Laboratories that test blood, urine, water or food clean their samples by pushing them through small sorbent columns. With vacuum, a column that runs dry steals the flow from its neighbours, and thick samples stall. These laboratories need a bench-top positive pressure extraction manifold that drives 96 columns at once with nitrogen, follows stored pressure profiles, and can be read both sitting and standing.

An empty position must not starve the others. No operator's hand may be in the gap while it closes. Losing gas or power must not drop anything or leave the columns pressurised. Methanol, acetonitrile and dilute acids will drip on it daily, at 15 to 30 °C.

The maker sells to laboratories from a catalogue. It is a small shop that machines metal and bends sheet. It has no budget for moulds or dies, and one person assembles each instrument.

| Need | Target or limit |
|---|---|
| Columns | 96 rimless 1 mL, 7.8 mm across, 8 × 12 at 9.00 mm pitch |
| Collection plates | ANSI/SLAS footprint, 127.76 × 85.48 mm |
| Height of plate with columns | 35 to 95 mm |
| Mass of a filled stack | up to 1 kg |
| Gas supply | 5.5 to 6.9 bar |
| Pressure on the columns | up to 5.5 bar |
| Closing speed | about 30 mm/s |
| Closing force before it meets the columns | 350 N at most |
| Bench space, with everything connected and in every working position | 500 wide, 620 deep, 650 mm high |
| Mass | 16 kg at most, for one person to lift |
| Electricity | 24 V DC, 30 W |
| Volume | 150 a year |
| Cost of parts and labour | 3,500 euros |

## Design

**What the 96 columns demand**

1. **Clamp force.** The gas lifts the seal over a 7 mm circle at each rim: 96 × 38.5 mm² × 0.55 MPa = 2,032 N. I want at least 8 N more on each rim to keep it tight, or 768 N. The head must therefore press with 2,800 N.

2. **Stroke.** Stacks differ by 60 mm, and the tallest must slide in freely. A 75 mm stroke closes the gap above the nest floor from 105.3 to 30.3 mm.

**Pressing from below**

3. **Gas drives the head.** A motor screw delivering 2,800 N at 30 mm/s would put out 84 W, against a 30 W supply. It could press more slowly, but it would add a gearbox and screws where pressurised gas is already present. A hand toggle would need resetting for each stack height.

4. **Two cylinders in the base, whose rods are the head's posts.** One cylinder above the head would need a bore of about 76 mm and a frame in front of the column tops, where the screen belongs. One cylinder below with a yoke needs height for its body and again for the yoke's travel, and the base is only 132 mm high. With two rods through the deck, the head itself is the yoke.

5. **Bore 55, rod 12.** The two ring areas are 2 × π/4 × (55² − 12²) = 4,525 mm². At 6.5 bar they give 2,942 N. After about 90 N of seal friction and the gas's 2,032 N, 820 N remains, or 8.5 N a column.

6. **Each bore lies 12.5 mm inboard of its post.** The posts stand at x = ±147 to clear a 262 mm wide tray. A 60 mm barrel centred there would reach x = 177, outside the 335 mm base. Offset, it reaches 164.5 and sits in a recess of the side plate. The price is a moment of 1,471 N × 12.5 mm = 18.4 N·m on each post, plus what the bending head adds. I estimate up to 50 N·m in all, so the posts are hardened shafting. That is 295 MPa in bending; fatigue, also of the screwed ends, isn't calculated yet.

7. **One plate closes the force loop.** A 15 mm load plate is the upper cap of both cylinders and the anvil under the tray. The clamp force runs through head, posts, pistons, gas and load plate, and back up through the stack. Chassis and housing stay out of it. Catalogue cylinders would bring their own upper caps and need this plate as well.

**Even gas in every column**

8. **A two-layer head.** Two 10.5 mm aluminium plates enclose a 108 × 72 × 3 mm chamber. Each position has a 0.13 mm restrictor. All 96 holes add up to 1.3 mm², about a fifth of the 2.8 mm bore of the head's elbow, so the chamber pressure should stay even when a column is missing. The clamp bends the head with 1,471 N × (147 − 27) mm = 177 N·m. If the upper plate carried this alone, with its M5 hole in the middle, it would see about 91 MPa. 6061-T6 yields at about 275 MPa; fatigue at the hole's edge, where the stress is up to three times higher, has still to be worked out.

9. **Two process ranges.** A 0 to 1 bar regulator gives fine control for loading, and a 0 to 5.5 bar one dries the sorbent. A valve picks one. A third regulator sets the clamp force to suit the process pressure. Following stored profiles is still to be tested.

**Loading without a hand under the head**

10. **The tray moves by hand.** It slides out 145 mm, which brings the stack clear of the head. A second powered axis would add cost and another pinch point, so the cost aim settles this. Stainless sheet resists the solvents. A polyethylene pad under the nest slides on the deck and passes the clamp force down, so the tray sheet doesn't carry it.

11. **Two buttons, low force first.** A guard door would stand in the way of every loading. Instead two buttons are meant to take both hands. One large hand can span 234 mm, and ISO 13851 asks for 260 mm. The buttons therefore sit 274 mm apart, with 262 mm between their caps. The head travels at 0.6 bar: 0.06 × 4,525 = 272 N plus about 25 N of its own weight. Higher pressure is released only when the tray is in, a pressure switch shows the head standing, and a position sensor finds it within 3 mm of the taught stack height.

12. **Loss of supply.** The process valve is normally closed and vents the head; a reserve keeps the clamp on for 1.6 s. Whether the columns vent in that time, or when only the gas fails, is to be tested. The cylinders' seals, at about 90 N, hold up the 25 N head.

**A screen for sitting and standing**

13. **A 10.1 inch tablet on a clamped arm.** The arm measures 141 mm between its axes and swings from 10° back to 60° forward. With the lever half a turn loose, disc springs still press with 1,000 N: 1,000 × 0.4 × 4.7 mm = 1.9 N·m at the friction washer. Tablet and arm need about 1.3 N·m at full lean. Reading the screen seated and standing is yet to be tried.

**Making 150 a year without moulds**

- Side plates, load plate, head plates and cylinder feet are milled from 6061. The side plates are 13 mm thick, pocketed to a 4 mm skin to save mass.
- Pistons, barrels and bush housings are turned, and the barrels honed. The posts are bought chromed, and only their ends are worked.
- Chassis, panels and brackets are laser-cut 5052. Deck, tray and guides are 304. Bends are simple, for a press brake.
- Bought: tablet, regulators, valves, sensors, restrictors, seals, bushes, clamp lever, fittings and fasteners.

**Hoses and cables**

- The head's 6 mm tube hangs in a free loop from the rear panel and follows the stroke.
- Inside, the tube ports of valves and regulators look up, so tubes arch from one to the next and can be pulled singly.
- The tablet's cable rises through the deck, passes through the column and follows the arm.
- The supply regulator stands beside the base, because hoses and a pushed-back screen use the depth behind.

**Assembly and service**

1. Press nuts and standoffs into the chassis. Fit the valve bracket, built aside, and the board.
2. Build load plate, posts, pistons, barrels and feet as one unit with eight tie bolts. Screw it to the chassis, then plumb and wire it.
3. Add rear panel, cross bars, side plates and rubber feet.
4. Lay and seal the deck. Fit guides, rear stops, catch block and tray.
5. Fit the front panel and front stops. Five screws open it again for access to the board.
6. Mount column, fork, head, arm and tablet.
7. Set the throttles, teach the stack height and run a plate of water.

With the head off, wiper, circlip and bush housing lift out through the deck to reach the rod seal.

**Check against the brief**

| Target | Verdict |
|---|---|
| 96 columns, standard plates | Met: 9.00 mm pitch, nest with 0.3 mm play a side; the column holder needs a plate top of at least 124 × 82 mm |
| Stack 35 to 95 mm | Met: 30.3 to 105.3 mm |
| Stack mass 1 kg | Met: 0.6 bar lifts with 285 N, against about 35 N for head and stack and, after long standing, about 220 N for the seals |
| 5.5 bar on the columns | Not shown on a 6.9 bar supply: 820 − 768 = 52 N is to spare, less than the guessed seal friction, which must be measured. Missed on square-well plates, held to 3.2 bar; the buyer has yet to say if that will do. Missed on 5.5 bar: with the whole supply in the cylinders, (0.55 × 4,525 − 90 − 768) / 3,695 = 0.44 MPa, or 4.4 bar, and about 4.1 bar after the clamp regulator's loss. Question to the buyer: is that enough there? Wider bores would bend the posts more, and no regulator passes on its whole supply |
| 30 mm/s | To be tested; set by exhaust throttles |
| Force before contact, 350 N | Met: 297 N before friction |
| Bench space | Met as drawn: about 440 × 544 × 580 mm at the worst screen positions, against 500 × 620 × 650 mm; room for the bench's gas hose and power lead, not drawn, must be checked |
| 16 kg | Not shown: 14.5 kg estimated, without the screens and springs to come; to be weighed with them |
| 24 V, 30 W | About 30 W by adding up the loads, with no slack; the tablet's charging current must be cut, then the draw tested |
| Empty positions, solvents, dilute acids | To be tested |
| Hands, loss of supply | Not met yet: a hand can reach the closing gap, and only friction keeps the head from dropping; to be tested once changed |
| 150 a year | Not shown: no moulds or dies, but the working hours must be added up |
| 3,500 euros | Not costed; to be priced before release |

**Trade-offs I accept**

- At full pressure only 8.5 N a column is left, against the 8 N I require; open until the friction is known.
- After long standing the seals may need about 220 N to break loose, and 0.6 bar lifts with only 260 N beyond the head's weight.
- The offset bores add 18.4 N·m of bending to each post, which centred cylinders would avoid.

**A gap open to hands, a head held by friction**

- Two buttons keep only the hands that press them out of the gap, not a second person's. Hand and elbow of one arm can still press both, which leaves the operator's other hand free to reach in. Clear screens, one riding on the tray's front and fixed ones at the sides and back, must shut off the gap before the head can move; they draw on the 1.5 kg to spare. The back has still to be worked out: the head's hose moves there with the stroke, the tablet's cable arches across, and no finger may fit past either.
- There is no brake; seal friction alone holds the head without gas. Constant-force springs must carry head and clinging stack, over 25 + 10 = 35 N; the clamp loses about 10 N net. Where they hang has still to be worked out, as nothing fixed stands above the head.

Neither change is in the model that follows, and both hold up its release.

design.py (build123d, millimetres) builds the pieces and their assembly, and ends with product, the parts list, where each made piece names the folder of its shop programs. Its other words: bodies: what moves as one, the first standing still; joins: how the copies of a body hold; joints: a tree, each at 0 in the pose drawn; after: joints that move first; holds_by: the pair that keeps a setting, or hand, or load; stops: copies that meet at the end of a range; cables: drawn only; order: each copy with the way it comes from, and how far; show: about six seconds of the product at work; comes_out: pulls right out; in_place: wound, tied or threaded where it sits; carries: the load of its use; yearly: how many are made in a year; spec: the ratings, loads, sizes and flows of such a product; drives: what moves each axis; tools: tool points with their payload. Part 1 of 3:

FILE: design.py
"""Cerex TouchPro: 96-position positive pressure manifold for solid-phase extraction."""

from math import cos, degrees, pi, radians, sin, tan

from build123d import *


# ---------------------------------------------------------------- housing
WIDTH, DEPTH, BOTTOM, TOP = 335, 464, 28, 160
SLOPE = 37  # the front, from upright
SIDE_T, SIDE_EDGE, NOSE_R, BROW_R = 13, 1, 10, 22
INNER = WIDTH / 2 - SIDE_T
SIDE_SKIN, SIDE_RIM, POCKET_R = 4, 15, 8  # pockets in the inner face
RECESS_SKIN, RECESS_W = 2.5, 90  # room for cylinder and chassis
RIB_HALF = 9  # rib under the rear screws
GAP = 0.2  # between sheets and side plates
CHASSIS_T, PANEL_T, STEEL_T, MOUNT_T, CORNER_R = 2, 1.5, 1.2, 1.5, 2  # sheet gauges and rounded corners
FLOOR = BOTTOM + CHASSIS_T
UNDER_DECK = 156
DECK = UNDER_DECK + STEEL_T
CHASSIS_Y, REAR_Y, REAR_TOP = 30, 462, 164
PANEL_INSET, PANEL_LAP_Y, PANEL_FOOT_Y = 2, 156, 48
DECK_Y, DECK_EAR = 149, 26
BAR, REST_L = 10, 18  # cross bars and the front panel's rests
FOOT_X, FOOT_YS, FOOT_D, FOOT_TIP_D, FOOT_WEB = 139, (54.5, 430), 30, 24, 9
DECK_BAR_Y, SLOPE_BAR_UP, REST_UP = 203, 131.5, 46
REAR_SCREW_Y, REAR_SCREW_ZS = 420, (60, 121)
REAR_FLANGE, REAR_LIP, REAR_LIP_HALF = 51, 22, 120
BUTTON_X, BUTTON_UP, BUTTON_D = 137, 78, 16  # over 260 between the caps, more than one hand spans
LABEL_AT, LABEL = (143, 136), (80, 39, 0.3)
CHASSIS_SCREW_X, CHASSIS_SCREW_YS = 159.5, (90, 185, 278, 400)
LAP_XS, FRONT_LAP_Y, REAR_LAP_Y = (-100, 0, 100), 39, 449
BULKHEADS, BULKHEAD_D = ((100, 90), (-100, 90)), 14  # gas in, gas to the head
JACK_AT = (-132, 62)
ROCKER_AT, ROCKER_HOLE, ROCKER_RECESS = (130, 110), (19.2, 12.9), (36, 30)  # in the left side plate, beside the button
RELIEF_D, RELIEF_IN, NEEDLE_HOLE = 3, 1, 7  # drilled corners of the rocker's hole; a screwdriver's way to each throttle
ACCESS_D = 9  # under each valve screw, and the vents of the base
GROMMET_AT, GROMMET_HOLE = (-140, 414), 12  # where the tablet cable leaves the deck
GLAND_GAP, BEAD = 23, (3, 0.8)  # opening in deck and side plate through which a gland lifts out; the sealant round the deck
LAP_SEAL, LAP_SQUEEZE = (4, 4), 1.2  # sponge strip behind the front panel's upper edge

# ---------------------------------------------------------------- head and its drive
HEAD_Y, HEAD_Z, HEAD_L, HEAD_W, HEAD_T, HEAD_EDGE = 335, 270.5, 318, 110, 10.5, 0.7
POST_X, POST_D = 147, 12  # hardened and hard-chromed shafting, h6 over the chrome
POST_SEAT, POST_PRESS, POST_CHAMFERS = 21, 0.03, (1.4, 0.6)  # socket in the piston; the lower chamfer squeezes an O-ring into its corner
STROKE, BORE, BARREL_D, OFFSET = 75, 55, 60, 12.5  # each bore lies inboard of its post
BORE_X = POST_X - OFFSET
CAP_W, CAP_T, CAP_R, LOAD_T = 72, 10, 4, 15
SPIGOT_D, SPIGOT_H, SPIGOT_ROOT, SPIGOT_GROOVE = 54.9, 5, 52.7, 2
BARREL_L = UNDER_DECK - LOAD_T - FLOOR - CAP_T
BARREL_LEAD = (0.4, 1.1)  # flare and length of the lead-in
PISTON_H = BARREL_L - 2 * SPIGOT_H - STROKE
PISTON_Z = FLOOR + CAP_T + SPIGOT_H + STROKE
PISTON_D, PISTON_BOSS, BOSS_H = 54.6, 42, 0.5
HUB, HUB_ROOM = (46, 10.5), (48, 11)  # the hub under the piston, and its room in the foot
SEAL_GROOVE, BAND_GROOVE = (50.5, 10.5, 3.3), (52, 2.5, 6)  # root, start, width; the O-ring has the light squeeze of an air cylinder
PISTON_SINK = 13.6  # ISO 10642 M6
PISTON_MAGNET, MAGNET_SEAT, PISTON_MAGNET_X = (5, 10), (5.1, 11), -21  # it stands upright, facing the position sensor
POST_Z = PISTON_Z + PISTON_H - POST_SEAT
POST_L = HEAD_Z - POST_Z
POST_THREADS = (("M6", 12, 15), ("1/4-20", 14, 17))  # lower and upper end
TIES = [(x, y) for x in (-24, 24) for y in (-27, 27)]
TIE_CBORE, FOOT_SCREWS = (9.5, 5.1), ((13, 31), (-13, -31))
DUCT_Y, DUCT_D, PORT = -24, 2.5, (5.5, 14)  # air duct; thread and depth of an M5 port
HOUSING_D, HOUSING_L, HOUSING_DEEP, HOUSING_PLAY, HOUSING_CHAMFER = 22, 11, 15.4, 0.04, 0.3
CLIP_GROOVE = (23, 3.3, 1.1)  # DIN 472 22: diameter, edge, width
BUSH, BUSH_PLAY, BUSH_PRESS, ROD_SEAL, ROD_HOLE = (14, 10), 0.08, 0.08, (15.3, 2.6), 12.5  # the bush is drawn free: its bore closes by the press and keeps the play
WIPER_H, WIPER_Z = 5, DECK + BEAD[1]  # the wiper's top lies above the deck, so nothing stands on it
TONGUE_W, TONGUE_L, TONGUE_R, WINDOW, WINDOW_Y = 70, 106, 8, (42, 38), 61
TRACKER, TRACKER_GAP, TRACKER_SPAN, TRACKER_THREAD, TRACKER_LEAD = (8, 16, 92), 0.5, 60, 6, 6  # position sensor beside the right barrel; its screws and its lead
TRACKER_X = BORE_X - BARREL_D / 2 - TRACKER_GAP - TRACKER[0]  # its back
TRACKER_Z = PISTON_Z + PISTON_H - MAGNET_SEAT[1] + (PISTON_MAGNET[1] - STROKE) / 2  # the middle of the magnet's way
HANGER_W, HANGER_FLANGE, HANGER_END, HANGER_SCREW = 26, 18, 8, (11, 7)  # the sensor's bracket
PITCH, COLUMNS, ROWS = 9, 12, 8  # ANSI/SLAS 4, 96 wells
WELL_D, PROCESS_BAR, CLAMP_BAR = 7, 5.5, 6.5  # where the gasket seals on a column's rim; the highest pressures
SEAL_DRAG, SEATING, LEAST_SEATING, CLAMP_MARGIN = 90, 10, 8, 1.4  # N for the cylinders' seals; N that bed each rim in the gasket; factor on a well's push-back
WELLS = [((c - (COLUMNS - 1) / 2) * PITCH, (r - (ROWS - 1) / 2) * PITCH) for r in range(ROWS) for c in range(COLUMNS)]
CHAMBER, CHAMBER_R = (108, 72, 3), 6
CORD, CORD_LOOP, CORD_R, CORD_GROOVE = 2, (116, 80), 10, (2.8, 1.5)
JET_D, JET_L, JET_BORE, JET_PRESS = 3, 3, 0.13, 0.06  # restrictor seats
HEAD_SCREWS = [(s * x, y) for s in (1, -1) for x, row in ((18, 48), (54, 48), (72, 20), (95, 48), (135, 48)) for y in (-row, row)]  # the outer ones make the plates bend as one
HEAD_CBORE, POST_CBORE, POST_HOLE = (8, 4.5), (10.5, 6.6), 6.8
POST_WASHER, WASHER_SEAT = (6.4, 17, 3), 17.1  # DIN 6340, sunk into the head
DOWELS, DOWEL_D, DOWEL_PRESS, DOWEL_DEEP = ((-110, 30), (110, -30)), 4, 0.025, 5
GASKET, GASKET_HOLE = (128, 86, 3), 2.2
GASKET_GUIDES = [(x, y) for x in (-58, 58) for y in (-37, 37)]
INLET_X, INLET_Y, INLET_DUCT = -45, 30, 4

# ---------------------------------------------------------------- tray
TRAVEL = 145  # from under the head to the loading place
TRAY_HALF, TRAY_FRONT, TRAY_REAR, TRAY_NOSE_R = 131, -57, 62, 4
TRAY_SKIRT, TRAY_APRON, APRON_HALF = 11.5, 12, 118
SLIDER, SLIDER_Y = (160, 111, 16.5), 4  # pad round and under the nest
TRAY_Z = DECK + SLIDER[2] + STEEL_T
GUIDE_X, GUIDE_WEB, GUIDE_FOOT, GUIDE_LIP, GUIDE_H, GUIDE_PLAY, GUIDE_END = 113, 125, 107, 129.4, 9.5, 0.8, 9
GUIDE_SET = 2  # slots by which the guides are set to the tray
STRIP, STRIP_PLAY, STRIP_SPAN = (10, SLIDER[1], 13), 0.15, 80  # plastic strips that steer the tray between the guides' webs, and their screws
STRIP_X = GUIDE_WEB - STEEL_T - STRIP_PLAY - STRIP[0] / 2
STOP_D, STOP_H, STOP_CHAMFER = 12, 8, 0.5
GUIDE_YS = (HEAD_Y + TRAY_FRONT - TRAVEL - STOP_D / 2, DECK_BAR_Y, HEAD_Y, HEAD_Y + TRAY_REAR + STOP_D / 2)
CATCH, CATCH_X, CATCH_GAP, CATCH_Z, CATCH_SCREW_X = (90, 12, 18), -11, 0.5, 10, 28  # block behind the tray; height of its magnet and sensor
CATCH_Y = TRAY_REAR + CATCH_GAP + CATCH[1] / 2
MAGNET, MAGNET_PLAY, MAGNET_WALLS = (12, 6), 0.1, (1.5, 1)  # walls in pad and block: the pair stands 5.5 apart and holds the tray home with 8 N
PROBE, PROBE_X, PROBE_LEAD_Y, PROBE_LEAD_HOLE = (8, 30), -48, 437, 6  # inductive tray sensor, and where its lead passes the deck
FOOTPRINT, NEST_PLAY = (127.76, 85.48), 0.3  # ANSI/SLAS 1 microplate footprint
PLATE_FLANGE, TOP_PLAY = 1.27, 0.15  # ANSI/SLAS 3: a plate's top lies at least so far inside its footprint; play of the holder on it
PLATE_SEAT = [size - 2 * (PLATE_FLANGE - TOP_PLAY) for size in FOOTPRINT]
NEST_R, NEST_FLOOR, NEST_LEAD, NEST_STEP = 2, 5, 2.5, 4.5  # the nest is sunk into the pad; its lead-in starts below the holder's skirt
NEST_SCREWS = [(x, y) for x in (-71.5, 71.5) for y in (-14, 14)]
HOLDER_W, HOLDER_H, HOLDER_HOLE = 96, 24, 8
HOLDER_L = FOOTPRINT[0] + 2 * NEST_LEAD
HOLDER_SEAT, TIP_HOLE = 21, 4.5  # each column stands with its shoulder on a flat floor, its tip goes through
SKIRT_H, SKIRT_LEADS, VENT = 4, (1.2, 0.5), (89, 4, 1.2)  # skirt with its inner and outer lead-in; a vent groove between each pair of files
SKIRT_RELIEF = (5, 1.6)  # drilled corners that let the plate's corners in: diameter, and centre inside the walls

# ---------------------------------------------------------------- column, arm and tablet
COLUMN_Y, COLUMN_W, COLUMN_T, SEAM_Z, SEAM = 442, 70, 12, 298, 1
SHOE_T, SHOE_H, SHOE_BOLT_X, COLUMN_BOLT_X, COLUMN_BOLT_Z = 14, 33, 25, 12, 17
SHOE_Y = COLUMN_Y - (COLUMN_T + SHOE_T) / 2
M5_CBORE, M6_CBORE = (9, 5.5), (11, 6.5)
CABLE_HOLE_AT, CABLE_HOLE_D = (16, 225), 12
PIVOT_Z, SLOT_Z, SLOT_R, FINGER, FINGER_BEVEL = 351, 327, 3.2, 5, 30
OUTER_TIP, MIDDLE_TIP = (4.5, 6.5), (2, 4.7)  # corner and top of the fork's fingers, above the axis
KNUCKLE, KNUCKLE_LOW = 24, 6.5  # the middle finger's head, inside the arm's end
FRICTION = (6.2, 12, 1.6)  # washers of both hinges
ARM_W, ARM_L, ARM_LEAN, ARM_RANGE, ARM_PLAY, ARM_SLOT, ARM_BORE = 50, 141, 41, (-10, 60), 0.3, 25.4, 6.1  # range and fits
FORK_GAP, FORK_BOLT_X = ARM_W + 2 * (FRICTION[2] + ARM_PLAY), 18.5
ARM_SWING = radians(ARM_RANGE[1] - ARM_RANGE[0]) / 2
STOP_FLOOR = COLUMN_T / 2 * sin(ARM_SWING) + MIDDLE_TIP[0] * cos(ARM_SWING)  # the slot's floor meets the middle finger's corners
STOP_ANGLE = sum(ARM_RANGE) / 2
SLEEVE_D, SLEEVE_L, SLEEVE_PLAY, SLEEVE_CHAMFER, COLLAR_D, COLLAR_L = 9, 19, 0.06, 0.3, 13, 2
ARM_SPRING, ARM_SPRINGS = (6.2, 12.5, 0.7), 8  # four nested pairs of disc springs, flat under the tight lever; half a turn back they still press with 1000 N
LEVER_L, LEVER_LEAN = 64, 14
CLIP_AT = (-10, 66)  # the cable clip's screw comes through to the arm's front
TILT, TILT_RANGE, TILT_PIN_R, TILT_PIN_IN, TILT_PIN_DEEP, DISC_H = 44, (0, 60), 12, 8, 9.5, 0.8  # hinge behind the tablet
CLEVIS_H, CLEVIS_R, CLEVIS_GAP, CLEVIS_SLOT = 12, 17, ARM_W + 2 * FRICTION[2], 4.4
CLEVIS_SCREWS = [(x, y) for x in (-19, 19) for y in (-10, 10)]
TABLET, TABLET_R, TABLET_RIM, GLASS_RIM, GLASS_T, GLASS_SEAT = (243, 162, 8), 10, 1, 2, 1, 1.3
CRADLE_W, CRADLE_HOOK, CRADLE_PLAY, CRADLE_NOTCH = 122, 6.5, 1, 18
PAD, PAD_FITTED, PAD_Y = (110, 12, 4), 2.7, 56
TABLET_Z = CLEVIS_H + MOUNT_T + PAD_FITTED
USB_TONGUE, USB_PLUG = (6.8, 5, 1.8), (13, 13, 7)  # micro USB B
SOCKET, SOCKET_AT = (16, 10, 36), (14, 297)

# ---------------------------------------------------------------- valves and board
SHELF_Z, SHELF_HALF, SHELF_YS, SHELF_FOOT = 40, 98, (175, 415), 19
SHELF_SCREWS = [(x, y) for x in (-80, 80) for y in (SHELF_YS[0] - 12, SHELF_YS[1] + 12)]
PORT_H, STUB, MOUTH_H = 12, 8, 26
BLOCK, BLOCK_Y = (180, 28, 28), 398
SUPPLY_XS, RETURN_X, SENSOR_XS = (68, 22, -18), -70, (46, -48)
GALLERIES = ((1, 112), (-1, 48))  # end of the block, depth: supply and process
BLOCK_BOLTS = ((56, 9), (-32, -9))
REGULATOR_Y, LOW_REGULATOR_Y = 319, 220
RANGE_VALVE_AT, CLAMP_VALVE_AT, SWITCH_AT = (-12, 197), (-80, 222), (120, 215)
REGULATOR_BOLTS, VALVE_BOLTS, CLAMP_VALVE_BOLTS = ((0, -10), (0, 10)), ((-10, 0), (10, 0)), ((-24, 0), (24, 0))
VALVE_PORT_X, EXHAUST_X = 8, 18
BOARD, BOARD_R, BOARD_Y, BOARD_HOLE_D, STANDOFF_L = (200, 84, 1.6), 3, 108, 3.2, 10
BOARD_HOLES = [(x, y) for x in (-95, 5, 95) for y in (-36, 22)]
BOARD_Z = BOTTOM + STANDOFF_L
PLUG_H, PLUG_PITCH = 10, 2.5  # JST XH
PLUGS = {  # reference: poles, place on the board
    "J1": (2, -92, 34), "J2": (4, -79, 34), "J3": (2, -56, 34), "J4": (3, -45, 34), "J5": (4, 63, 34), "J6": (2, -5, 34), "J7": (4, 17, 34), "J8": (3, 46, 34),
    "J9": (3, -33, 34), "J10": (3, 78, 34), "J11": (2, -66, 34), "J12": (2, -90, -18), "J13": (2, 90, -18), "J15": (4, -19, 34), "J16": (2, 92, 34),
}

# ---------------------------------------------------------------- supply regulator on the bench
GAUGE, GAUGE_T, GAUGE_OUT, DIAL_D, BODY = 38, 20, 42, 31, 30
GAUGE_RIM = (2.5, 0.8)  # raised rim round the gauge's face: width, height
SUPPLY_AT, SUPPLY_TIP, SUPPLY_TURN = (219, 256), 17, -12

# Threads: major diameter, pitch, tap drill, clearance hole
THREADS = {"M3": (3, 0.5, 2.5, 3.4), "M4": (4, 0.7, 3.3, 4.5), "M5": (5, 0.8, 4.2, 5.5), "M6": (6, 1, 5, 6.6), "M8x1": (8, 1, 7, 9), "1/4-20": (6.35, 1.27, 5.1, 6.8), "G1/8": (9.728, 0.907, 8.8, 10)}
CLINCH = {"M3": (4.2, 6.3, 1.5), "M4": (5.4, 7.9, 2), "M5": (6.4, 8.7, 2)}  # shank, body, height
M3_BLIND, M4_BLIND, M5_BLIND = (7, 9), (7.2, 8.4), (14, 17)  # depth of thread and of hole
BAR_END, SLIDER_BLIND, GUIDE_BLIND, BLOCK_BLIND, SENSOR_PORT = (8, 10), (10, 12), (4, 5.5), (6, 7.2), (9, 13)  # likewise
SINK_D = 6.8  # ISO 10642 M3
UP, DOWN = (Align.CENTER, Align.CENTER, Align.MIN), (Align.CENTER, Align.CENTER, Align.MAX)
SIDES = (1, -1)


def on_slope(up, behind):
    """(y, z) of a point so far up the front's slope, and so far behind it."""
    a = radians(SLOPE)
    return up * sin(a) + behind * cos(a), BOTTOM + up * cos(a) - behind * sin(a)


def slope_y(z, behind=0):
    """Where the slope, set back by so much, passes the height z."""
    return (z - BOTTOM) * tan(radians(SLOPE)) + behind / cos(radians(SLOPE))


SLOPE_BAR, REST = (on_slope(up, PANEL_INSET + PANEL_T + BAR / 2) for up in (SLOPE_BAR_UP, REST_UP))
BARS = [(FOOT_YS[0], FLOOR + BAR / 2), (DECK_BAR_Y, UNDER_DECK - BAR / 2), SLOPE_BAR]
SIDE_SCREWS = [*BARS, REST, *[(REAR_SCREW_Y, z) for z in REAR_SCREW_ZS]]
PRE_REGULATOR, HIGH_REGULATOR, CLAMP_REGULATOR = (Pos(x, REGULATOR_Y, SHELF_Z) for x in SUPPLY_XS)
LOW_REGULATOR, MANIFOLD = Pos(SUPPLY_XS[0], LOW_REGULATOR_Y, SHELF_Z), Pos(0, BLOCK_Y, SHELF_Z)
RANGE_VALVE, LIFT_VALVE = Pos(*RANGE_VALVE_AT, SHELF_Z) * Rot(0, 0, -90), Pos(*CLAMP_VALVE_AT, SHELF_Z) * Rot(0, 0, 90)
PROCESS_VALVE, PRESSURE_SWITCH = Pos(RETURN_X, REGULATOR_Y, SHELF_Z) * Rot(0, 0, 180), Pos(*SWITCH_AT, FLOOR) * Rot(0, 0, -90)


def bolts_under(bolts, *units):
    return [tuple((unit * Pos(*bolt)).position)[:2] for unit in units for bolt in bolts]


UNIT_BOLTS = (
    bolts_under(REGULATOR_BOLTS, PRE_REGULATOR, HIGH_REGULATOR, CLAMP_REGULATOR, LOW_REGULATOR) + bolts_under(VALVE_BOLTS, RANGE_VALVE, PROCESS_VALVE)
    + bolts_under(CLAMP_VALVE_BOLTS, LIFT_VALVE) + bolts_under(BLOCK_BOLTS, MANIFOLD)
)
SWITCH_BOLTS = bolts_under(VALVE_BOLTS, PRESSURE_SWITCH)


def facing(point, way, x_way=None):
    """A place at point whose z axis points along way."""
    return Plane(origin=point, z_dir=way, x_dir=x_way or ((0, 1, 0) if abs(way[0]) > 0.9 else (1, 0, 0))).location


def turned(*profile):
    """A solid of revolution about z from (radius, z) corners."""
    with BuildPart() as part:
        with BuildSketch(Plane.XZ):
            Polygon(*profile, align=None)
        revolve(axis=Axis.Z)
    return part.part


def drilled(d, depth):
    """What a twist drill takes out, from z = 0 down."""
    return turned((0, 0), (0, -depth - d / 2 / tan(radians(59))), (d / 2, -depth), (d / 2, 0))


def tapped(size, thread, depth):
    """A blind tapped hole, from z = 0 down."""
    major, _, core, _ = THREADS[size]
    return turned((0, 0), (0, -depth - core / 2 / tan(radians(59))), (core / 2, -depth), (core / 2, -thread), (major / 2, -thread), (major / 2, 0))


def clear(size):
    """Radius of a screw's clearance hole."""
    return THREADS[size][3] / 2


def bent(corners, t, radii):
    """Section of a bent sheet that lies to the left of the line through corners, with these inner radii."""
    line = [Vector(*p) for p in corners]
    ways = [(b - a).normalized() for a, b in zip(line, line[1:])]
    left = [Vector(-w.Y, w.X) for w in ways]
    other = [line[0] + left[0] * t, *(p + (a + b) * (t / (1 + a.dot(b))) for p, a, b in zip(line[1:], left, left[1:])), line[-1] + left[-1] * t]
    face = Face(Wire.make_polygon(line + other[::-1]))
    for k, r in enumerate(radii, 1):
        inner, outer = (other[k], line[k]) if ways[k - 1].cross(ways[k]).Z > 0 else (line[k], other[k])
        for point, radius in ((inner, r), (outer, r + t)):
            face = face.fillet_2d(radius, [face.vertices().sort_by_distance(point)[0]])
    return face


# ================================================================ housing
def side_outline():
    with BuildSketch() as outline:
        Polygon((0, BOTTOM), (DEPTH, BOTTOM), (DEPTH, TOP), (slope_y(TOP), TOP), align=None)
        fillet(outline.vertices().sort_by(Axis.X)[0], NOSE_R)
        fillet(outline.vertices().group_by(Axis.Y)[-1].sort_by(Axis.X)[0], BROW_R)
    return outline.sketch


def side_pockets():
    low, high = BOTTOM + SIDE_RIM, TOP - SIDE_RIM
    with BuildSketch() as pockets:
        Polygon((slope_y(low, SIDE_RIM), low), (DEPTH - SIDE_RIM, low), (DEPTH - SIDE_RIM, high), (slope_y(high, SIDE_RIM), high), align=None)
        with Locations((REAR_SCREW_Y, TOP / 2)):
            Rectangle(2 * RIB_HALF, TOP, mode=Mode.SUBTRACT)
        fillet(pockets.vertices(), POCKET_R)
    return pockets.sketch


def side_recess():
    with BuildSketch() as recess:
        with Locations((HEAD_Y, UNDER_DECK + GAP)):
            RectangleRounded(RECESS_W, UNDER_DECK, POCKET_R, align=(Align.CENTER, Align.MAX))
        with Locations((CHASSIS_Y - POCKET_R, FLOOR)):
            RectangleRounded(DEPTH, 3 * POCKET_R, POCKET_R, align=(Align.MIN, Align.MAX))
    return recess.sketch


def gland_notch():
    with BuildSketch() as notch:
        with Locations((HEAD_Y, TOP)):
            RectangleRounded(GLAND_GAP, 4 * POCKET_R, POCKET_R)
    return notch.sketch


def rocker_recess():
    with BuildSketch() as recess:
        with Locations(ROCKER_AT):
            RectangleRounded(*ROCKER_RECESS, POCKET_R)
    return recess.sketch


NOTCH_DEEP = POST_X + GLAND_GAP / 2 - INNER
ROCKER_CORNERS = [(ROCKER_AT[0] + s * (ROCKER_HOLE[0] / 2 - RELIEF_IN), ROCKER_AT[1] + t * (ROCKER_HOLE[1] / 2 - RELIEF_IN)) for s in SIDES for t in SIDES]
NEEDLE_HOLES = [(CLAMP_VALVE_AT[1] + s * EXHAUST_X, SHELF_Z + PORT_H) for s in SIDES]


def make_right_side_plate():
    """x runs to the rear, y up; z = 0 is the inner face."""
    with BuildPart() as part:
        extrude(side_outline(), SIDE_T)
        chamfer(part.edges().filter_by(Plane.XY), SIDE_EDGE)
        extrude(side_pockets(), SIDE_T - SIDE_SKIN, mode=Mode.SUBTRACT)
        extrude(side_recess(), SIDE_T - RECESS_SKIN, mode=Mode.SUBTRACT)
        extrude(gland_notch(), NOTCH_DEEP, mode=Mode.SUBTRACT)
        with Locations([(y, z, SIDE_T) for y, z in SIDE_SCREWS]):
            CounterSinkHole(clear("M3"), SINK_D / 2, counter_sink_angle=90)
        with Locations([facing((y, FLOOR, CHASSIS_SCREW_X - INNER), (0, -1, 0)) for y in CHASSIS_SCREW_YS]):
            add(tapped("M3", *M3_BLIND), mode=Mode.SUBTRACT)
    return part.part


def make_left_side_plate():
    """Also takes the power switch, and lets a screwdriver through to the throttles."""
    with BuildPart() as part:
        add(make_right_side_plate())
        mirror(about=Plane.XY, mode=Mode.REPLACE)
        extrude(rocker_recess(), RECESS_SKIN - SIDE_T, mode=Mode.SUBTRACT)
        with BuildSketch():
            with Locations(ROCKER_AT):
                Rectangle(*ROCKER_HOLE)
            with Locations(ROCKER_CORNERS):
                Circle(RELIEF_D / 2)
            with Locations(NEEDLE_HOLES):
                Circle(NEEDLE_HOLE / 2)
        extrude(amount=-SIDE_T, mode=Mode.SUBTRACT)
    return part.part


def make_cross_bar():
    with BuildPart() as part:
        Box(2 * INNER, BAR, BAR)
        with GridLocations(2 * GUIDE_X, 0, 2, 1):
            Hole(THREADS["M3"][0] / 2)
        with GridLocations(2 * FOOT_X, 0, 2, 1):
            Hole(THREADS["M5"][0] / 2)
        with Locations([facing((s * INNER, 0, 0), (s, 0, 0)) for s in SIDES]):
            add(tapped("M3", *BAR_END), mode=Mode.SUBTRACT)
    return part.part


def make_panel_rest():
    """Backs the front panel below a button, and lets the button pass over it when the panel is drawn off."""
    with BuildPart() as part:
        Box(BAR, BAR, REST_L, align=DOWN)
        add(tapped("M3", *BAR_END), mode=Mode.SUBTRACT)
    return part.part


CHASSIS_SCREWS = [(s * CHASSIS_SCREW_X, y) for s in SIDES for y in CHASSIS_SCREW_YS]
FRONT_LAPS, REAR_LAPS = ([(x, y) for x in LAP_XS] for y in (FRONT_LAP_Y, REAR_LAP_Y))
BAR_SCREWS = [(s * GUIDE_X, FOOT_YS[0]) for s in SIDES]
CAP_SCREWS = [(s * BORE_X + x, HEAD_Y + y) for s in SIDES for x, y in FOOT_SCREWS]
FRONT_FEET, REAR_FEET = ([(s * FOOT_X, y) for s in SIDES] for y in FOOT_YS)
STANDOFFS = [(x, BOARD_Y + y) for x, y in BOARD_HOLES]


def make_chassis():
    holes = (
        (CHASSIS_SCREWS + FRONT_LAPS + REAR_LAPS + BAR_SCREWS, clear("M3")), (CAP_SCREWS + SWITCH_BOLTS, clear("M4")), (FRONT_FEET, clear("M5")),
        (STANDOFFS, CLINCH["M3"][0] / 2), (SHELF_SCREWS, CLINCH["M4"][0] / 2), (REAR_FEET, CLINCH["M5"][0] / 2), (UNIT_BOLTS, ACCESS_D / 2),
    )
    with BuildPart() as part:
        with BuildSketch():
            with Locations((0, CHASSIS_Y)):
                RectangleRounded(WIDTH - 2 * (RECESS_SKIN + GAP), REAR_Y - CHASSIS_Y, 2, align=(Align.CENTER, Align.MIN))
            for places, radius in holes:
                with Locations(places):
                    Circle(radius, mode=Mode.SUBTRACT)
        extrude(amount=CHASSIS_T)
    return part.part


BUTTONS = [facing((s * BUTTON_X, *on_slope(BUTTON_UP, PANEL_INSET)), (0, -cos(radians(SLOPE)), sin(radians(SLOPE)))) for s in SIDES]


def make_front_panel():
    corners = [(PANEL_LAP_Y, UNDER_DECK), (slope_y(UNDER_DECK, PANEL_INSET), UNDER_DECK), (slope_y(FLOOR, PANEL_INSET), FLOOR), (PANEL_FOOT_Y, FLOOR)]
    with BuildPart() as part:
        extrude(Plane.YZ * bent(corners, PANEL_T, [r - PANEL_INSET - PANEL_T for r in (BROW_R, NOSE_R)]), INNER - GAP, both=True)
        with Locations(BUTTONS):
            Hole(BUTTON_D / 2 + 0.1, 2 * PANEL_T)
        with Locations([(x, y, FLOOR) for x, y in FRONT_LAPS] + [(s * GUIDE_X, GUIDE_YS[0], UNDER_DECK) for s in SIDES]):
            Hole(CLINCH["M3"][0] / 2, 2 * PANEL_T)
    return part.part


def make_rear_panel():
    """y = 0 is the outer face."""
    half, knee = INNER, 2 * PANEL_T
    with BuildPart() as part:
        with BuildSketch(Plane.XZ) as wall:
            with Locations((0, FLOOR + knee)):
                Rectangle(2 * (half - knee), REAR_TOP - FLOOR - knee, align=(Align.CENTER, Align.MIN))
            fillet(wall.vertices().group_by(Axis.Y)[-1], CORNER_R)
        extrude(amount=PANEL_T)
        sides = bent([(half, -REAR_FLANGE), (half, 0), (-half, 0), (-half, -REAR_FLANGE)], PANEL_T, [PANEL_T] * 2)
        extrude(Plane.XY.offset(FLOOR + knee) * sides, UNDER_DECK - FLOOR - knee, dir=(0, 0, 1))
        extrude(Plane.YZ * bent([(-REAR_LIP, FLOOR), (0, FLOOR), (0, FLOOR + 2 * knee)], PANEL_T, [PANEL_T]), REAR_LIP_HALF, both=True)
        with BuildSketch(Plane.XZ):
            with Locations(list(BULKHEADS)):
                Circle(BULKHEAD_D / 2 + 0.1)
            with Locations(JACK_AT):
                Circle(4.1)
        extrude(amount=PANEL_T, mode=Mode.SUBTRACT)
        with Locations([facing((s * half, REAR_SCREW_Y - REAR_Y, z), (s, 0, 0)) for s in SIDES for z in REAR_SCREW_ZS] + [Location((x, y - REAR_Y, FLOOR)) for x, y in REAR_LAPS]):
            Hole(CLINCH["M3"][0] / 2, knee)
    return part.part


SHOE_BOLTS = [(s * SHOE_BOLT_X, SHOE_Y) for s in SIDES]
CATCH_SCREWS = [(s * CATCH_SCREW_X, HEAD_Y + CATCH_Y) for s in SIDES]


def make_deck():
    with BuildPart() as part:
        with BuildSketch() as plan:
            with Locations((0, DECK_Y)):
                Rectangle(2 * (INNER - GAP), REAR_Y - PANEL_T - GAP - DECK_Y, align=(Align.CENTER, Align.MIN))
            with Locations([(s * (GUIDE_FOOT + GUIDE_LIP) / 2, GUIDE_YS[0] - GUIDE_END) for s in SIDES]):
                Rectangle(DECK_EAR, DECK_Y, align=(Align.CENTER, Align.MIN))
            fillet(plan.vertices(), 2)
            with Locations([(s * INNER, HEAD_Y) for s in SIDES]):
                SlotCenterToCenter(2 * (INNER - POST_X), GLAND_GAP, mode=Mode.SUBTRACT)
            with Locations([(s * GUIDE_X, y) for s in SIDES for y in GUIDE_YS[:3]] + CATCH_SCREWS):
                Circle(clear("M3"), mode=Mode.SUBTRACT)
            with Locations([(s * GUIDE_X, GUIDE_YS[3]) for s in SIDES]):
                Circle(CLINCH["M3"][0] / 2, mode=Mode.SUBTRACT)
            with Locations(SHOE_BOLTS):
                Circle(clear("M5"), mode=Mode.SUBTRACT)
            with Locations(GROMMET_AT):
                Circle(GROMMET_HOLE / 2, mode=Mode.SUBTRACT)
            with Locations((PROBE_X, PROBE_LEAD_Y)):
                Circle(PROBE_LEAD_HOLE / 2, mode=Mode.SUBTRACT)
        extrude(amount=STEEL_T)
    return part.part


def make_deck_sealant():
    """Joins the deck to the side plates and the rear panel, and fills the openings round the wipers; z = 0 is the deck's top."""
    (wide, high), length = BEAD, REAR_Y - PANEL_T - DECK_Y
    with BuildPart() as part:
        with BuildSketch():
            with Locations((0, DECK_Y)):
                Rectangle(2 * INNER, length, align=(Align.CENTER, Align.MIN))
                Rectangle(2 * (INNER - wide), length - wide, align=(Align.CENTER, Align.MIN), mode=Mode.SUBTRACT)
        extrude(amount=high)
        with BuildSketch(Plane.XY.offset(-STEEL_T)):
            with Locations((POST_X, HEAD_Y)):
                Circle(GLAND_GAP / 2)
                Rectangle(GLAND_GAP / 2, GLAND_GAP, align=(Align.MIN, Align.CENTER))
            mirror(about=Plane.YZ)
        extrude(amount=STEEL_T + high)
        with Locations([(s * POST_X, HEAD_Y, high) for s in SIDES]):
            Hole(HOUSING_D / 2)
    return part.part


def make_label():
    with BuildPart() as part:
        with BuildSketch():
            RectangleRounded(*LABEL[:2], 1.5)
        extrude(amount=LABEL[2])
    return part.part


# ================================================================ cylinders
def spigot():
    """Centres a barrel and carries its O-ring; it stands on z = 0."""
    r, root, land = SPIGOT_D / 2, SPIGOT_ROOT / 2, (SPIGOT_H - SPIGOT_GROOVE) / 2
    return turned((0, 0), (r, 0), (r, land), (root, land), (root, SPIGOT_H - land), (r, SPIGOT_H - land), (r, SPIGOT_H - 0.5), (r - 0.5, SPIGOT_H), (0, SPIGOT_H))


def load_plate_outline():
    with BuildSketch() as outline:
        Rectangle(2 * BORE_X + BARREL_D, CAP_W)
        Rectangle(TONGUE_W, TONGUE_L, align=(Align.CENTER, Align.MIN))
        fillet([v for v in outline.vertices() if abs(v.X) < TONGUE_W], TONGUE_R)
        fillet([v for v in outline.vertices() if abs(v.X) > BORE_X], CAP_R)
    return outline.sketch


LOAD_TIES = [(s * BORE_X + x, y) for s in SIDES for x, y in TIES]
HANGER_HOLES = [(-HANGER_SCREW[0], s * HANGER_SCREW[1]) for s in SIDES]
HANGER_SCREWS = [facing((TRACKER_X + x, y, -LOAD_T), (0, 0, -1)) for x, y in HANGER_HOLES]
DECK_SCREWS = [(s * GUIDE_X, 0, 0) for s in SIDES] + [(x, y - HEAD_Y, 0) for x, y in CATCH_SCREWS]


def make_load_plate():
    """Upper cap of both cylinders and anvil under the tray; z = 0 is its top, y = 0 the line of the posts."""
    with BuildPart() as part:
        extrude(load_plate_outline(), -LOAD_T)
        with BuildSketch():
            with Locations((0, WINDOW_Y)):
                RectangleRounded(*WINDOW, TONGUE_R)
        extrude(amount=-LOAD_T, mode=Mode.SUBTRACT)
        with Locations([facing((s * BORE_X, 0, -LOAD_T), (0, 0, -1)) for s in SIDES]):
            add(spigot())
        with GridLocations(2 * POST_X, 0, 2, 1):
            CounterBoreHole(ROD_SEAL[0] / 2, HOUSING_D / 2, HOUSING_DEEP, HOUSING_DEEP + ROD_SEAL[1])
            Hole(ROD_HOLE / 2)
            with Locations((0, 0, -CLIP_GROOVE[1])):
                Cylinder(CLIP_GROOVE[0] / 2, CLIP_GROOVE[2], align=DOWN, mode=Mode.SUBTRACT)
        with Locations(LOAD_TIES + [(x, y - HEAD_Y) for x, y in SHOE_BOLTS]):
            Hole(THREADS["M5"][0] / 2)
        with Locations(DECK_SCREWS + HANGER_SCREWS):
            add(tapped("M3", *M3_BLIND), mode=Mode.SUBTRACT)
        with Locations([facing((s * BORE_X, DUCT_Y, -LOAD_T - SPIGOT_H), (0, 0, -1)) for s in SIDES]):
            add(drilled(DUCT_D, SPIGOT_H + LOAD_T / 2), mode=Mode.SUBTRACT)
        with Locations([facing((s * BORE_X, -CAP_W / 2, -LOAD_T / 2), (0, -1, 0)) for s in SIDES]):
            add(tapped("M5", *PORT), mode=Mode.SUBTRACT)
    return part.part


def make_cylinder_foot():
    with BuildPart() as part:
        with BuildSketch():
            RectangleRounded(BARREL_D, CAP_W, CAP_R)
        extrude(amount=CAP_T)
        with Locations((0, 0, CAP_T)):
            add(spigot())
        with Locations([facing((x, y, 0), (0, 0, -1)) for x, y in TIES]):
            CounterBoreHole(clear("M5"), TIE_CBORE[0] / 2, TIE_CBORE[1])
        with Locations(list(FOOT_SCREWS)):
            Hole(THREADS["M4"][0] / 2)
        with Locations((0, 0, CAP_T + SPIGOT_H)):
            Hole(HUB_ROOM[0] / 2, HUB_ROOM[1])
        with Locations(facing((0, -CAP_W / 2, CAP_T / 2), (0, -1, 0))):
            add(tapped("M5", *PORT), mode=Mode.SUBTRACT)
    return part.part


def make_barrel():
    r, (flare, lead) = BORE / 2, BARREL_LEAD
    with BuildPart() as part:
        with BuildSketch(Plane.XZ):
            Polygon((r + flare, 0), (BARREL_D / 2, 0), (BARREL_D / 2, BARREL_L), (r + flare, BARREL_L), (r, BARREL_L - lead), (r, lead), align=None)
        revolve(axis=Axis.Z)
    return part.part


def make_piston():
    """The post is pressed into a socket that reaches down into the hub, and takes the moment of the offset bore at 24 MPa."""
    with BuildPart() as part:
        Cylinder(PISTON_BOSS / 2, PISTON_H, align=UP)
        Cylinder(PISTON_D / 2, PISTON_H - BOSS_H, align=UP)
        Cylinder(HUB[0] / 2, HUB[1], align=DOWN)
        with BuildSketch(Plane.XZ):
            for root, start, width in (SEAL_GROOVE, BAND_GROOVE):
                with Locations((root / 2, start)):
                    Rectangle(BORE - root, width, align=Align.MIN)
        revolve(axis=Axis.Z, mode=Mode.SUBTRACT)
        with Locations(facing((OFFSET, 0, -HUB[1]), (0, 0, -1))):
            CounterSinkHole(clear("M6"), PISTON_SINK / 2, counter_sink_angle=90)
        with Locations((OFFSET, 0, PISTON_H)):
            Hole((POST_D - POST_PRESS) / 2, POST_SEAT)
        with Locations((PISTON_MAGNET_X, 0, PISTON_H)):
            Hole(MAGNET_SEAT[0] / 2, MAGNET_SEAT[1])
    return part.part


def make_post():
    with BuildPart() as part:
        Cylinder(POST_D / 2, POST_L, align=UP)
        for end, size in zip((0, -1), POST_CHAMFERS):
            chamfer(part.edges().filter_by(GeomType.CIRCLE).sort_by(Axis.Z)[end], size)
        for place, thread in zip((facing((0, 0, 0), (0, 0, -1)), Location((0, 0, POST_L))), POST_THREADS):
            with Locations(place):
                add(tapped(*thread), mode=Mode.SUBTRACT)
    return part.part


def make_bush_housing():
    """Lifts out through the deck once wiper and circlip are drawn; the gas pushes the bush against the land at its top."""
    with BuildPart() as part:
        Cylinder((HOUSING_D - HOUSING_PLAY) / 2, HOUSING_L, align=UP)
        chamfer(part.edges().filter_by(GeomType.CIRCLE), HOUSING_CHAMFER)
        Hole(ROD_HOLE / 2)
        Cylinder(BUSH[0] / 2, BUSH[1], align=UP, mode=Mode.SUBTRACT)
    return part.part


TRACKER_DROP = UNDER_DECK - LOAD_T - TRACKER_Z
TRACKER_HOLES = [facing((0, 0, s * TRACKER_SPAN / 2), (-1, 0, 0)) for s in SIDES]


def make_sensor_bracket():
    """Hangs the position sensor from the load plate; z = 0 is its top, x = 0 the face for the sensor."""
    corners = [(0, -TRACKER_DROP - TRACKER_SPAN / 2 - HANGER_END), (0, 0), (-HANGER_FLANGE, 0)]
    with BuildPart() as part:
        extrude(Plane.XZ * bent(corners, PANEL_T, [PANEL_T]), HANGER_W / 2, both=True)
        fillet(part.edges().filter_by(Axis.X).group_by(Axis.Z)[0] + part.edges().filter_by(Axis.Z).group_by(Axis.X)[0], CORNER_R)
        with Locations([Pos(*hole) for hole in HANGER_HOLES] + [Pos(0, 0, -TRACKER_DROP) * hole for hole in TRACKER_HOLES]):
            Hole(clear("M3"), 2 * PANEL_T)
    return part.part


# ================================================================ head
def cord_groove():
    with BuildSketch() as groove:
        for way, mode in ((1, Mode.ADD), (-1, Mode.SUBTRACT)):
            RectangleRounded(*(size + way * CORD_GROOVE[0] for size in CORD_LOOP), CORD_R + way * CORD_GROOVE[0] / 2, mode=mode)
    return groove.sketch


def make_lower_head_plate():
    with BuildPart() as part:
        Box(HEAD_L, HEAD_W, HEAD_T, align=UP)
        chamfer(part.edges().group_by(Axis.Z)[-1], HEAD_EDGE)
        with BuildSketch(Plane.XY.offset(HEAD_T)):
            RectangleRounded(*CHAMBER[:2], CHAMBER_R)
        extrude(amount=-CHAMBER[2], mode=Mode.SUBTRACT)
        extrude(Plane.XY.offset(HEAD_T) * cord_groove(), -CORD_GROOVE[1], mode=Mode.SUBTRACT)
        with Locations(WELLS):
            Hole(JET_D / 2)
        with Locations([facing((x, y, 0), (0, 0, -1)) for x, y in HEAD_SCREWS]):
            CounterBoreHole(clear("M4"), HEAD_CBORE[0] / 2, HEAD_CBORE[1])
        with Locations([facing((s * POST_X, 0, 0), (0, 0, -1)) for s in SIDES]):
            CounterBoreHole(POST_HOLE / 2, WASHER_SEAT / 2, POST_WASHER[2])
        with Locations([facing((x, y, 0), (0, 0, -1)) for x, y in GASKET_GUIDES]):
            add(tapped("M3", *GUIDE_BLIND), mode=Mode.SUBTRACT)
        with Locations(list(DOWELS)):
            Hole((DOWEL_D - DOWEL_PRESS) / 2)
    return part.part


def make_upper_head_plate():
    with BuildPart() as part:
        Box(HEAD_L, HEAD_W, HEAD_T, align=UP)
        chamfer(part.edges().group_by(Axis.Z)[0], HEAD_EDGE)
        with Locations([(s * POST_X, 0, HEAD_T) for s in SIDES]):
            CounterBoreHole(POST_HOLE / 2, POST_CBORE[0] / 2, POST_CBORE[1])
        Hole(THREADS["M5"][0] / 2)
        with Locations([facing((x, y, 0), (0, 0, -1)) for x, y in HEAD_SCREWS]):
            add(tapped("M4", *M4_BLIND), mode=Mode.SUBTRACT)
        with Locations([facing((x, y, 0), (0, 0, -1)) for x, y in DOWELS]):
            add(drilled(DOWEL_D + 0.1, DOWEL_DEEP), mode=Mode.SUBTRACT)
        with Locations(facing((INLET_X, INLET_Y, 0), (0, 0, -1))):
            add(drilled(INLET_DUCT, HEAD_T / 2), mode=Mode.SUBTRACT)
        with Locations(facing((INLET_X, HEAD_W / 2, HEAD_T / 2), (0, 1, 0))):
            add(tapped("M5", PORT[0], HEAD_W / 2 - INLET_Y + 2), mode=Mode.SUBTRACT)
    return part.part


def make_gasket():
    with BuildPart() as part:
        with BuildSketch():
            RectangleRounded(*GASKET[:2], 3)
            with Locations(WELLS):
                Circle(GASKET_HOLE / 2, mode=Mode.SUBTRACT)
            with Locations(GASKET_GUIDES):
                Circle(clear("M3"), mode=Mode.SUBTRACT)
        extrude(amount=GASKET[2])
    return part.part


# ================================================================ tray
STRIP_SCREWS = [(s * STRIP_X, SLIDER_Y + t * STRIP_SPAN / 2) for s in SIDES for t in SIDES]
MAGNET_Y = SLIDER_Y + SLIDER[1] / 2 - MAGNET_WALLS[0]


def nest(beyond=0):
    """The microplate footprint with its play, and so much more on every side."""
    with BuildSketch() as outline:
        RectangleRounded(*(size + 2 * (NEST_PLAY + beyond) for size in FOOTPRINT), NEST_R + beyond)
    return outline.sketch


def make_tray():
    """z = 0 is its top, the origin the middle of the nest."""
    t, lip = STEEL_T, GUIDE_WEB + GUIDE_PLAY
    start, end = TRAY_FRONT + TRAY_NOSE_R + t, TRAY_REAR - 2 * t
    skirt = [(lip, -TRAY_SKIRT), (TRAY_HALF, -TRAY_SKIRT), (TRAY_HALF, 0)]
    with BuildPart() as part:
        extrude(Plane.XZ.offset(-start) * bent(skirt + [(-x, z) for x, z in skirt[::-1]], t, [t] * 4), end - start, dir=(0, 1, 0))
        extrude(Plane.YZ * bent([(TRAY_REAR, -TRAY_APRON), (TRAY_REAR, 0), (TRAY_FRONT, 0), (TRAY_FRONT, -TRAY_APRON)], t, [t, TRAY_NOSE_R]), APRON_HALF, both=True)
        fillet(part.edges().filter_by(Axis.Y).group_by(Axis.Z)[0], CORNER_R)
        extrude(nest(NEST_LEAD), -t, mode=Mode.SUBTRACT)
        with Locations(NEST_SCREWS + STRIP_SCREWS):
            Hole(THREADS["M3"][0] / 2 + 0.1)
    return part.part


GUIDE_MID, GUIDE_L = (GUIDE_YS[0] + GUIDE_YS[3]) / 2, GUIDE_YS[3] - GUIDE_YS[0] + 2 * GUIDE_END


def make_right_guide():
    t = STEEL_T
    with BuildPart() as part:
        extrude(Plane.XZ * bent([(GUIDE_FOOT, 0), (GUIDE_WEB, 0), (GUIDE_WEB, GUIDE_H - t), (GUIDE_LIP, GUIDE_H - t)], t, [t, t]), GUIDE_L / 2, both=True)
        fillet([e for k in (0, -1) for e in part.edges().filter_by(Axis.Z).group_by(Axis.X)[k]], CORNER_R)
        with BuildSketch():
            with Locations([(GUIDE_X, y - GUIDE_MID) for y in GUIDE_YS]):
                SlotCenterToCenter(GUIDE_SET, 2 * clear("M3"))
        extrude(amount=t, mode=Mode.SUBTRACT)
    return part.part


def make_left_guide():
    with BuildPart() as part:
        add(make_right_guide())
        mirror(about=Plane.YZ, mode=Mode.REPLACE)
    return part.part


def wear_pad_outline():
    with BuildSketch() as outline:
        with Locations((0, SLIDER_Y)):
            RectangleRounded(*SLIDER[:2], CORNER_R)
    return outline.sketch


def tray_magnet_slot():
    with BuildSketch() as slot:
        with Locations((0, MAGNET_Y - MAGNET[1] / 2)):
            SlotCenterToCenter(MAGNET[0] - 1, MAGNET[1] + MAGNET_PLAY)  # its round ends meet the magnet's corners
    return slot.sketch


MAGNET_FLOOR, LEAD_Z = CATCH_Z - MAGNET[0] / 2, SLIDER[2] + STEEL_T - NEST_STEP


def make_wear_pad():
    """Slides on the deck, holds the lowest plate of the stack in its nest, and passes the clamp force to the load plate."""
    with BuildPart() as part:
        extrude(wear_pad_outline(), SLIDER[2])
        chamfer(part.edges().group_by(Axis.Z)[0], 1)
        extrude(Plane.XY.offset(NEST_FLOOR) * nest(), SLIDER[2], mode=Mode.SUBTRACT)
        extrude(Plane.XY.offset(LEAD_Z - NEST_LEAD) * nest(), NEST_LEAD, taper=-45, mode=Mode.SUBTRACT)
        extrude(Plane.XY.offset(LEAD_Z) * nest(NEST_LEAD), NEST_STEP, mode=Mode.SUBTRACT)
        with Locations([(x, y, SLIDER[2]) for x, y in NEST_SCREWS]):
            add(tapped("M3", *SLIDER_BLIND), mode=Mode.SUBTRACT)
        extrude(Plane.XY.offset(MAGNET_FLOOR) * tray_magnet_slot(), SLIDER[2], mode=Mode.SUBTRACT)  # the tray shuts its magnet in
    return part.part


def make_side_strip():
    with BuildPart() as part:
        with BuildSketch():
            RectangleRounded(*STRIP[:2], CORNER_R)
        extrude(amount=-STRIP[2])
        with GridLocations(0, STRIP_SPAN, 1, 2):
            Hole(THREADS["M3"][0] / 2)
    return part.part


def make_catch_block():
    """Stands behind the tray with the magnet that draws it home and the sensor that sees its rear apron."""
    with BuildPart() as part:
        with Locations((CATCH_X, 0)):
            Box(*CATCH, align=UP)
        with GridLocations(2 * CATCH_SCREW_X, 0, 2, 1):
            Hole(clear("M3"))
        with Locations(facing((0, CATCH[1] / 2, CATCH_Z), (0, 1, 0))):
            Hole((MAGNET[0] + MAGNET_PLAY) / 2, CATCH[1] - MAGNET_WALLS[1])
        with Locations(facing((PROBE_X, 0, CATCH_Z), (0, 1, 0))):
            Hole(PROBE[0] / 2)
    return part.part


def make_tray_stop():
    with BuildPart() as part:
        Cylinder(STOP_D / 2, STOP_H, align=UP)
        chamfer(part.edges().group_by(Axis.Z)[-1], STOP_CHAMFER)
        Hole(clear("M3"))
    return part.part


VENT_XS = [(k - (COLUMNS / 2 - 1) / 2) * 2 * PITCH for k in range(COLUMNS // 2)]
SKIRT_CORNERS = [(s * (PLATE_SEAT[0] / 2 - SKIRT_RELIEF[1]), t * (PLATE_SEAT[1] / 2 - SKIRT_RELIEF[1])) for s in SIDES for t in SIDES]


def plate_seat():
    """The top of a collection plate, with its play."""
    with BuildSketch() as outline:
        RectangleRounded(*PLATE_SEAT, NEST_R)
    return outline.sketch

def make_column_holder():
    """Takes 96 rimless 1 mL columns, 7.8 across. Its skirt fits over the top of a collection plate (ANSI/SLAS 1 and 3), and without one into the mouth of the nest.
    On tops from 125.2 x 82.9 down to 124 x 82 the columns stand 0.75 to 1.5 off their jets at worst; a gasket hole stays inside a 5.7 bore to 1.75."""
    with BuildPart() as part:
        extrude(nest(NEST_LEAD - NEST_PLAY), -SKIRT_H)
        extrude(plate_seat(), -SKIRT_H, mode=Mode.SUBTRACT)
        chamfer(part.faces().sort_by(Axis.Z)[0].inner_wires()[0].edges(), SKIRT_LEADS[0])
        chamfer(part.faces().sort_by(Axis.Z)[0].outer_wire().edges(), SKIRT_LEADS[1])
        with Locations(SKIRT_CORNERS):
            Hole(SKIRT_RELIEF[0] / 2)
        Box(HOLDER_L, HOLDER_W, HOLDER_H, align=UP)
        with BuildSketch(Plane.XY.offset(VENT[2])):
            with Locations([(x, 0) for x in VENT_XS]):
                SlotCenterToCenter(*VENT[:2], rotation=90)
        extrude(amount=-VENT[2] - SKIRT_H, mode=Mode.SUBTRACT)
        with Locations([(x, y, HOLDER_H) for x, y in WELLS]):
            CounterBoreHole(TIP_HOLE / 2, HOLDER_HOLE / 2, HOLDER_SEAT)
    return part.part


# ================================================================ column, arm and cradle
def make_column_foot():
    with BuildPart() as part:
        Box(COLUMN_W, SHOE_T, SHOE_H, align=UP)
        with Locations([(s * SHOE_BOLT_X, 0, SHOE_H) for s in SIDES]):
            CounterBoreHole(clear("M5"), M5_CBORE[0] / 2, M5_CBORE[1])
        with Locations([facing((s * COLUMN_BOLT_X, 0, COLUMN_BOLT_Z), (0, 1, 0)) for s in SIDES]):
            Hole(THREADS["M6"][0] / 2)
    return part.part


COLUMN_H = SEAM_Z - DECK


def make_column():
    with BuildPart() as part:
        Box(COLUMN_W, COLUMN_T, COLUMN_H, align=UP)
        chamfer(part.edges().group_by(Axis.Z)[-1].filter_by(Axis.X), SEAM)
        with Locations([facing((s * COLUMN_BOLT_X, COLUMN_T / 2, COLUMN_BOLT_Z), (0, 1, 0)) for s in SIDES]):
            CounterBoreHole(clear("M6"), M6_CBORE[0] / 2, M6_CBORE[1])
        with Locations([facing((CABLE_HOLE_AT[0], s * COLUMN_T / 2, CABLE_HOLE_AT[1] - DECK), (0, s, 0)) for s in SIDES]):
            CounterSinkHole(CABLE_HOLE_D / 2, CABLE_HOLE_D / 2 + SEAM, COLUMN_T, 90)
        with Locations([(s * FORK_BOLT_X, 0, COLUMN_H) for s in SIDES]):
            add(tapped("M5", *M5_BLIND), mode=Mode.SUBTRACT)
    return part.part


def fork_section(corner, top):
    half, base = COLUMN_T / 2, SEAM_Z - PIVOT_Z
    flank = [(half - SEAM, base), (half, base + SEAM), (half, corner), (half - (top - corner) / tan(radians(FINGER_BEVEL)), top)]
    with BuildSketch(Plane.YZ) as section:
        Polygon(*flank, *[(-y, z) for y, z in flank[::-1]], align=None)
    return section.sketch


def fork_slots():
    floor, top = SLOT_Z - PIVOT_Z, COLUMN_T + SLOT_R
    with BuildSketch(Plane.XZ) as slots:
        Polygon((FINGER / 2, floor), (FORK_GAP / 2, floor), (FORK_GAP / 2, top), (KNUCKLE / 2, top), (KNUCKLE / 2, -KNUCKLE_LOW), (FINGER / 2, -KNUCKLE_LOW), align=None)
        fillet(slots.vertices().sort_by_distance((KNUCKLE / 2, -KNUCKLE_LOW, 0))[1:], SLOT_R)
        mirror(about=Plane.YZ)
    return slots.sketch


def make_fork():
    """The origin lies on the arm's axis."""
    with BuildPart() as part:
        extrude(fork_section(*OUTER_TIP), COLUMN_W / 2, both=True)
        Box(ARM_W, COLUMN_T, COLUMN_T, align=UP, mode=Mode.SUBTRACT)
        extrude(fork_section(*MIDDLE_TIP), KNUCKLE / 2, both=True)
        extrude(fork_slots(), COLUMN_T, both=True, mode=Mode.SUBTRACT)
        with Locations([(s * FORK_BOLT_X, 0, SLOT_Z - PIVOT_Z) for s in SIDES]):
            CounterBoreHole(clear("M5"), M5_CBORE[0] / 2, M5_CBORE[1])
        with Locations(facing((0, 0, 0), (1, 0, 0))):
            Hole(THREADS["M6"][0] / 2)  # tapped in the right finger
            Hole(ARM_BORE / 2, KNUCKLE)
        with Locations(facing((-COLUMN_W / 2, 0, 0), (-1, 0, 0))):
            Hole(SLEEVE_D / 2, COLUMN_W / 4)
    return part.part


def make_arm():
    """From its pivot along z."""
    with BuildPart() as part:
        with BuildSketch(Plane.YZ):
            with Locations((0, ARM_L / 2)):
                SlotCenterToCenter(ARM_L, COLUMN_T, rotation=90)
            with Locations((0, 0), (0, ARM_L)):
                Circle(ARM_BORE / 2, mode=Mode.SUBTRACT)
        extrude(amount=ARM_W / 2, both=True)
        with Locations(Rot(-STOP_ANGLE, 0, 0) * Pos(0, 0, STOP_FLOOR)):
            Box(ARM_SLOT, 4 * COLUMN_T, 2 * COLUMN_T, align=DOWN, mode=Mode.SUBTRACT)
        with Locations(facing((ARM_W / 2, 0, ARM_L - TILT_PIN_R), (1, 0, 0))):
            add(drilled(DOWEL_D - DOWEL_PRESS, TILT_PIN_DEEP), mode=Mode.SUBTRACT)
        with Locations(facing((CLIP_AT[0], 0, CLIP_AT[1]), (0, 1, 0))):
            Hole(THREADS["M3"][0] / 2)
    return part.part


def make_clamp_sleeve():
    with BuildPart() as part:
        Cylinder((SLEEVE_D - SLEEVE_PLAY) / 2, SLEEVE_L, align=UP)
        with Locations((0, 0, SLEEVE_L)):
            Cylinder(COLLAR_D / 2, COLLAR_L, align=DOWN)
        chamfer([part.edges().group_by(Axis.Z)[k][0] for k in (0, -1)], SLEEVE_CHAMFER)
        Hole(ARM_BORE / 2)
    return part.part


def make_clevis():
    """The origin lies on the tilt axis; z points to the screen, y up along it."""
    half = CLEVIS_GAP / 2 + MOUNT_T
    slack = degrees((CLEVIS_SLOT - DOWEL_D) / 2 / TILT_PIN_R)
    first = ARM_LEAN + TILT_RANGE[0] - 180 + slack
    with BuildPart() as part:
        extrude(Plane.XZ * bent([(half, -CLEVIS_R), (half, CLEVIS_H), (-half, CLEVIS_H), (-half, -CLEVIS_R)], MOUNT_T, [MOUNT_T] * 2), CLEVIS_R, both=True)
        with BuildSketch(Plane.YZ):
            Rectangle(3 * CLEVIS_R, 2 * CLEVIS_R, align=(Align.CENTER, Align.MAX))
            Circle(CLEVIS_R, mode=Mode.SUBTRACT)
            Circle(ARM_BORE / 2 + 0.1)
            SlotArc(Edge.make_circle(TILT_PIN_R, start_angle=first, end_angle=first + TILT_RANGE[1] - TILT_RANGE[0] - 2 * slack), CLEVIS_SLOT)
        extrude(amount=half, both=True, mode=Mode.SUBTRACT)
        with Locations([(x, y, CLEVIS_H) for x, y in CLEVIS_SCREWS]):
            Hole(CLINCH["M3"][0] / 2, 2 * MOUNT_T)
    return part.part


def make_cradle():
    """z = 0 is its back."""
    t = MOUNT_T
    end, high = TABLET[1] / 2 + CRADLE_PLAY + t, 2 * t + PAD_FITTED + TABLET[2]
    hook = [(end, 0), (end, high), (end - CRADLE_HOOK, high)]
    with BuildPart() as part:
        extrude(Plane.YZ * bent([(-y, z) for y, z in hook[::-1]] + hook, t, [t] * 4), CRADLE_W / 2, both=True)
        fillet(part.edges().filter_by(Axis.Z).group_by(Axis.Z)[-1], CORNER_R)
        with BuildSketch():
            with Locations((0, -end)):
                RectangleRounded(CRADLE_NOTCH, 24, 3)  # for the plug
        extrude(amount=high, mode=Mode.SUBTRACT)
        with Locations(CLEVIS_SCREWS):
            Hole(clear("M3"))
    return part.part


def make_cradle_pad():
    with BuildPart() as part:
        with BuildSketch():
            RectangleRounded(*PAD[:2], 2)
        extrude(amount=PAD[2])
    return part.part


# ================================================================ valve bracket, block and board
def make_valve_bracket():
    (front, rear), under = SHELF_YS, SHELF_Z - PANEL_T
    corners = [(front - SHELF_FOOT, FLOOR), (front, FLOOR), (front, under), (rear, under), (rear, FLOOR), (rear + SHELF_FOOT, FLOOR)]
    with BuildPart() as part:
        extrude(Plane.YZ * bent(corners, PANEL_T, [PANEL_T] * 4), SHELF_HALF, both=True)
        with Locations(SHELF_SCREWS + UNIT_BOLTS):
            Hole(clear("M4"))
    return part.part


BLOCK_PORTS = [Pos(x, 0, BLOCK[2]) for x in (*SUPPLY_XS, RETURN_X)]
